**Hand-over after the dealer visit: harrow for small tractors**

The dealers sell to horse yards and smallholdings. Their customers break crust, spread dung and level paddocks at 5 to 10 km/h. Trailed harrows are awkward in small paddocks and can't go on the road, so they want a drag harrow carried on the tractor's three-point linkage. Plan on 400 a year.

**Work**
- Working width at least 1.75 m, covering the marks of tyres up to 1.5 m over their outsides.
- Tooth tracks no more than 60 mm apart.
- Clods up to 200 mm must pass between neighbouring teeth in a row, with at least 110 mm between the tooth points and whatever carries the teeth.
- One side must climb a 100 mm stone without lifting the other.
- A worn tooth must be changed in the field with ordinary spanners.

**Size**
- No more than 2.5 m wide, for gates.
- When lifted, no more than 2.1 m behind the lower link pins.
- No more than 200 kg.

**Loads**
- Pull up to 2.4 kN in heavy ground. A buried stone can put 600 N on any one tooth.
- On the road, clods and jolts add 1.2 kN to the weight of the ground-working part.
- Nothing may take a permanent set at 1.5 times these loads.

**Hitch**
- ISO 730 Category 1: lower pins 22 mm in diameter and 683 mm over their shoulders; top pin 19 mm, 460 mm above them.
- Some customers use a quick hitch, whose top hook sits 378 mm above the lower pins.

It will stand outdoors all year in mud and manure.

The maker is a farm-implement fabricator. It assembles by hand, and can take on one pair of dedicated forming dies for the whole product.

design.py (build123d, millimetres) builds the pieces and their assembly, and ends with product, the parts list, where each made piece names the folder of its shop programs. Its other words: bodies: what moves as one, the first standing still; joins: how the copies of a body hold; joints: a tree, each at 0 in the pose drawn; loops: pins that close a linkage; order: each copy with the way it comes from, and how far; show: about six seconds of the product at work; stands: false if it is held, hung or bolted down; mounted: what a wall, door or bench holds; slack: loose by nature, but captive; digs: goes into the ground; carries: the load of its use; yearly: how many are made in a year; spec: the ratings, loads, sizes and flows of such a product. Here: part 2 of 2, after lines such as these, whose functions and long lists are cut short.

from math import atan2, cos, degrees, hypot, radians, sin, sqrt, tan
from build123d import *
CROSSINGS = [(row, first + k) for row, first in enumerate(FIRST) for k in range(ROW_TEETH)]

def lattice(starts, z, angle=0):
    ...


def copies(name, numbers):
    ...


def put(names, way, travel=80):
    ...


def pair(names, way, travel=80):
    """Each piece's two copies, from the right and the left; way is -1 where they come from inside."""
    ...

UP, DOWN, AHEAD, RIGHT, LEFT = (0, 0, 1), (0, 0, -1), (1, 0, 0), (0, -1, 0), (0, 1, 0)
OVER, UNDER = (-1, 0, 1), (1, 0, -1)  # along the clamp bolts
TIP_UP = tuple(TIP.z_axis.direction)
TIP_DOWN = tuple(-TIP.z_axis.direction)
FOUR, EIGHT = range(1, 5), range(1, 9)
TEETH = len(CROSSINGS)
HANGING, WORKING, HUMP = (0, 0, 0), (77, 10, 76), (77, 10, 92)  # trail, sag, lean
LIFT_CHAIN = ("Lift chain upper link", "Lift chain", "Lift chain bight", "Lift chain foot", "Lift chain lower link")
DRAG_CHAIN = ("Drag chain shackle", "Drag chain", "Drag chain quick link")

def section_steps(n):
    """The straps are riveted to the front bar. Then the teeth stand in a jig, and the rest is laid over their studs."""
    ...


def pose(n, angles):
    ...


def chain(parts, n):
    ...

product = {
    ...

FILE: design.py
    "order": [
        {"put": ["Boom tube-1"]},
        *pair(["End plate"], 1),
        put(copies("Brace lug", (1, 2)), UP),
        put(copies("Forward plate", (1, 2)), AHEAD),
        put(["Cross member-1"], UP, 120),
        *pair(["Pin pad"], 1),
        put(["Right stiffener-1", "Left stiffener-1"], UP, 120),
        # The boom, the hitch and each stake are painted when welded, before they are bolted together.
        {"group": "hitch", "steps": [{"put": ["Gusset-1"]}, put(copies("Head plate", (1, 2)), UP), *pair(["Hitch leg"], 1)]},
        put(["@hitch"], UP, 150),
        *pair(["Foot bolt"], -1),
        *pair(["Lower link pin"], 1),
        *[put([f"{name}-{n}"], way) for name in ("Hitch lock washer", "Hitch nut") for n, way in zip(FOUR, (LEFT, RIGHT, RIGHT, LEFT))],
        *pair(["Brace", "Lug bolt"], 1),
        *pair(["Lug lock washer", "Lug nut"], -1, 45),
        put(["Hitch spacer-1"], UP, 120),
        put(["Head bolt-1"], LEFT, 150),
        put(["Head lock nut-1"], RIGHT),
        *[step for n in FOUR for step in (
            {"group": f"stake {n}", "steps": [{"put": [f"Saddle-{n}"]}, put([f"Stake riser-{n}"], UP), put([f"Stake arm-{n}"], UP)]},
            put([f"@stake {n}"], OVER, 150))],
        put(copies("Clamp bolt", EIGHT), OVER, 150),
        *section_steps(1),
        *section_steps(2),
        *[chain([name], n) for n in FOUR for name in DRAG_CHAIN],
        *[put(copies(name, numbers), UNDER, 60) for name, numbers in (("Chain spacer", FOUR), ("Cap", FOUR), ("Clamp lock washer", EIGHT), ("Clamp nut", EIGHT))],
        put(copies("Chain bolt", FOUR), TIP_UP),
        put(copies("Tip spacer", FOUR), TIP_DOWN),
        put(copies("Lower chain washer", range(1, 9, 2)), UP),
        *[chain(LIFT_CHAIN, n) for n in FOUR],
        put(copies("Upper chain washer", FOUR), TIP_DOWN, 20),
        put(copies("Chain lock nut", FOUR), TIP_DOWN, 30),
        put(copies("Lower chain washer", range(2, 9, 2)), UP),
        put(copies("Lower chain bolt", FOUR), UP),
        put(copies("Chain lock nut", range(5, 9)), DOWN),
        put(["Top link pin-1"], LEFT, 130),
        put(copies("Linch pin", (1, 2, 3)), AHEAD),
    ],

    "show": [
        {"move": {**pose(1, WORKING), **pose(2, WORKING)}, "seconds": 1.8},  # the soil holds the teeth back
        {"move": pose(1, HUMP), "seconds": 0.8},  # each section rides over a hump on its own
        {"move": {**pose(1, WORKING), **pose(2, HUMP)}, "seconds": 0.9},
        {"move": pose(2, WORKING), "seconds": 0.8},
        {"move": {**pose(1, HANGING), **pose(2, HANGING)}, "seconds": 1.6},  # lifted, they hang plumb
    ],
    "stands": False,
    "mounted": ["Lower link pin-1", "Lower link pin-2"],  # the tractor also holds the top link pin
    "digs": copies("Tooth", range(1, 2 * TEETH + 1)),
    "carries": [
        # The draught acts at the teeth, up to 600 N on one, and reaches the spacers once the drag chains have swung in line with it
        {"on": copies("Chain spacer", FOUR), "newtons": 2400, "way": [-1, 0, 0]},
        {"on": copies("Cross bar", EIGHT) + copies("Front bar", (1, 2)), "newtons": 1200},  # clods and road shocks on the lifted sections
    ],
    "spec": {"use": "tractor implement, outdoor", "grams": 170000, "size": [None, 2200, None],
             "loads": [{"on": f"Tooth-{TEETH}", "newtons": 600, "way": [-1, 0, 0], "at": lattice(CROSSINGS, 0)[TEETH - 1].position}]},  # a stone at a front corner
}
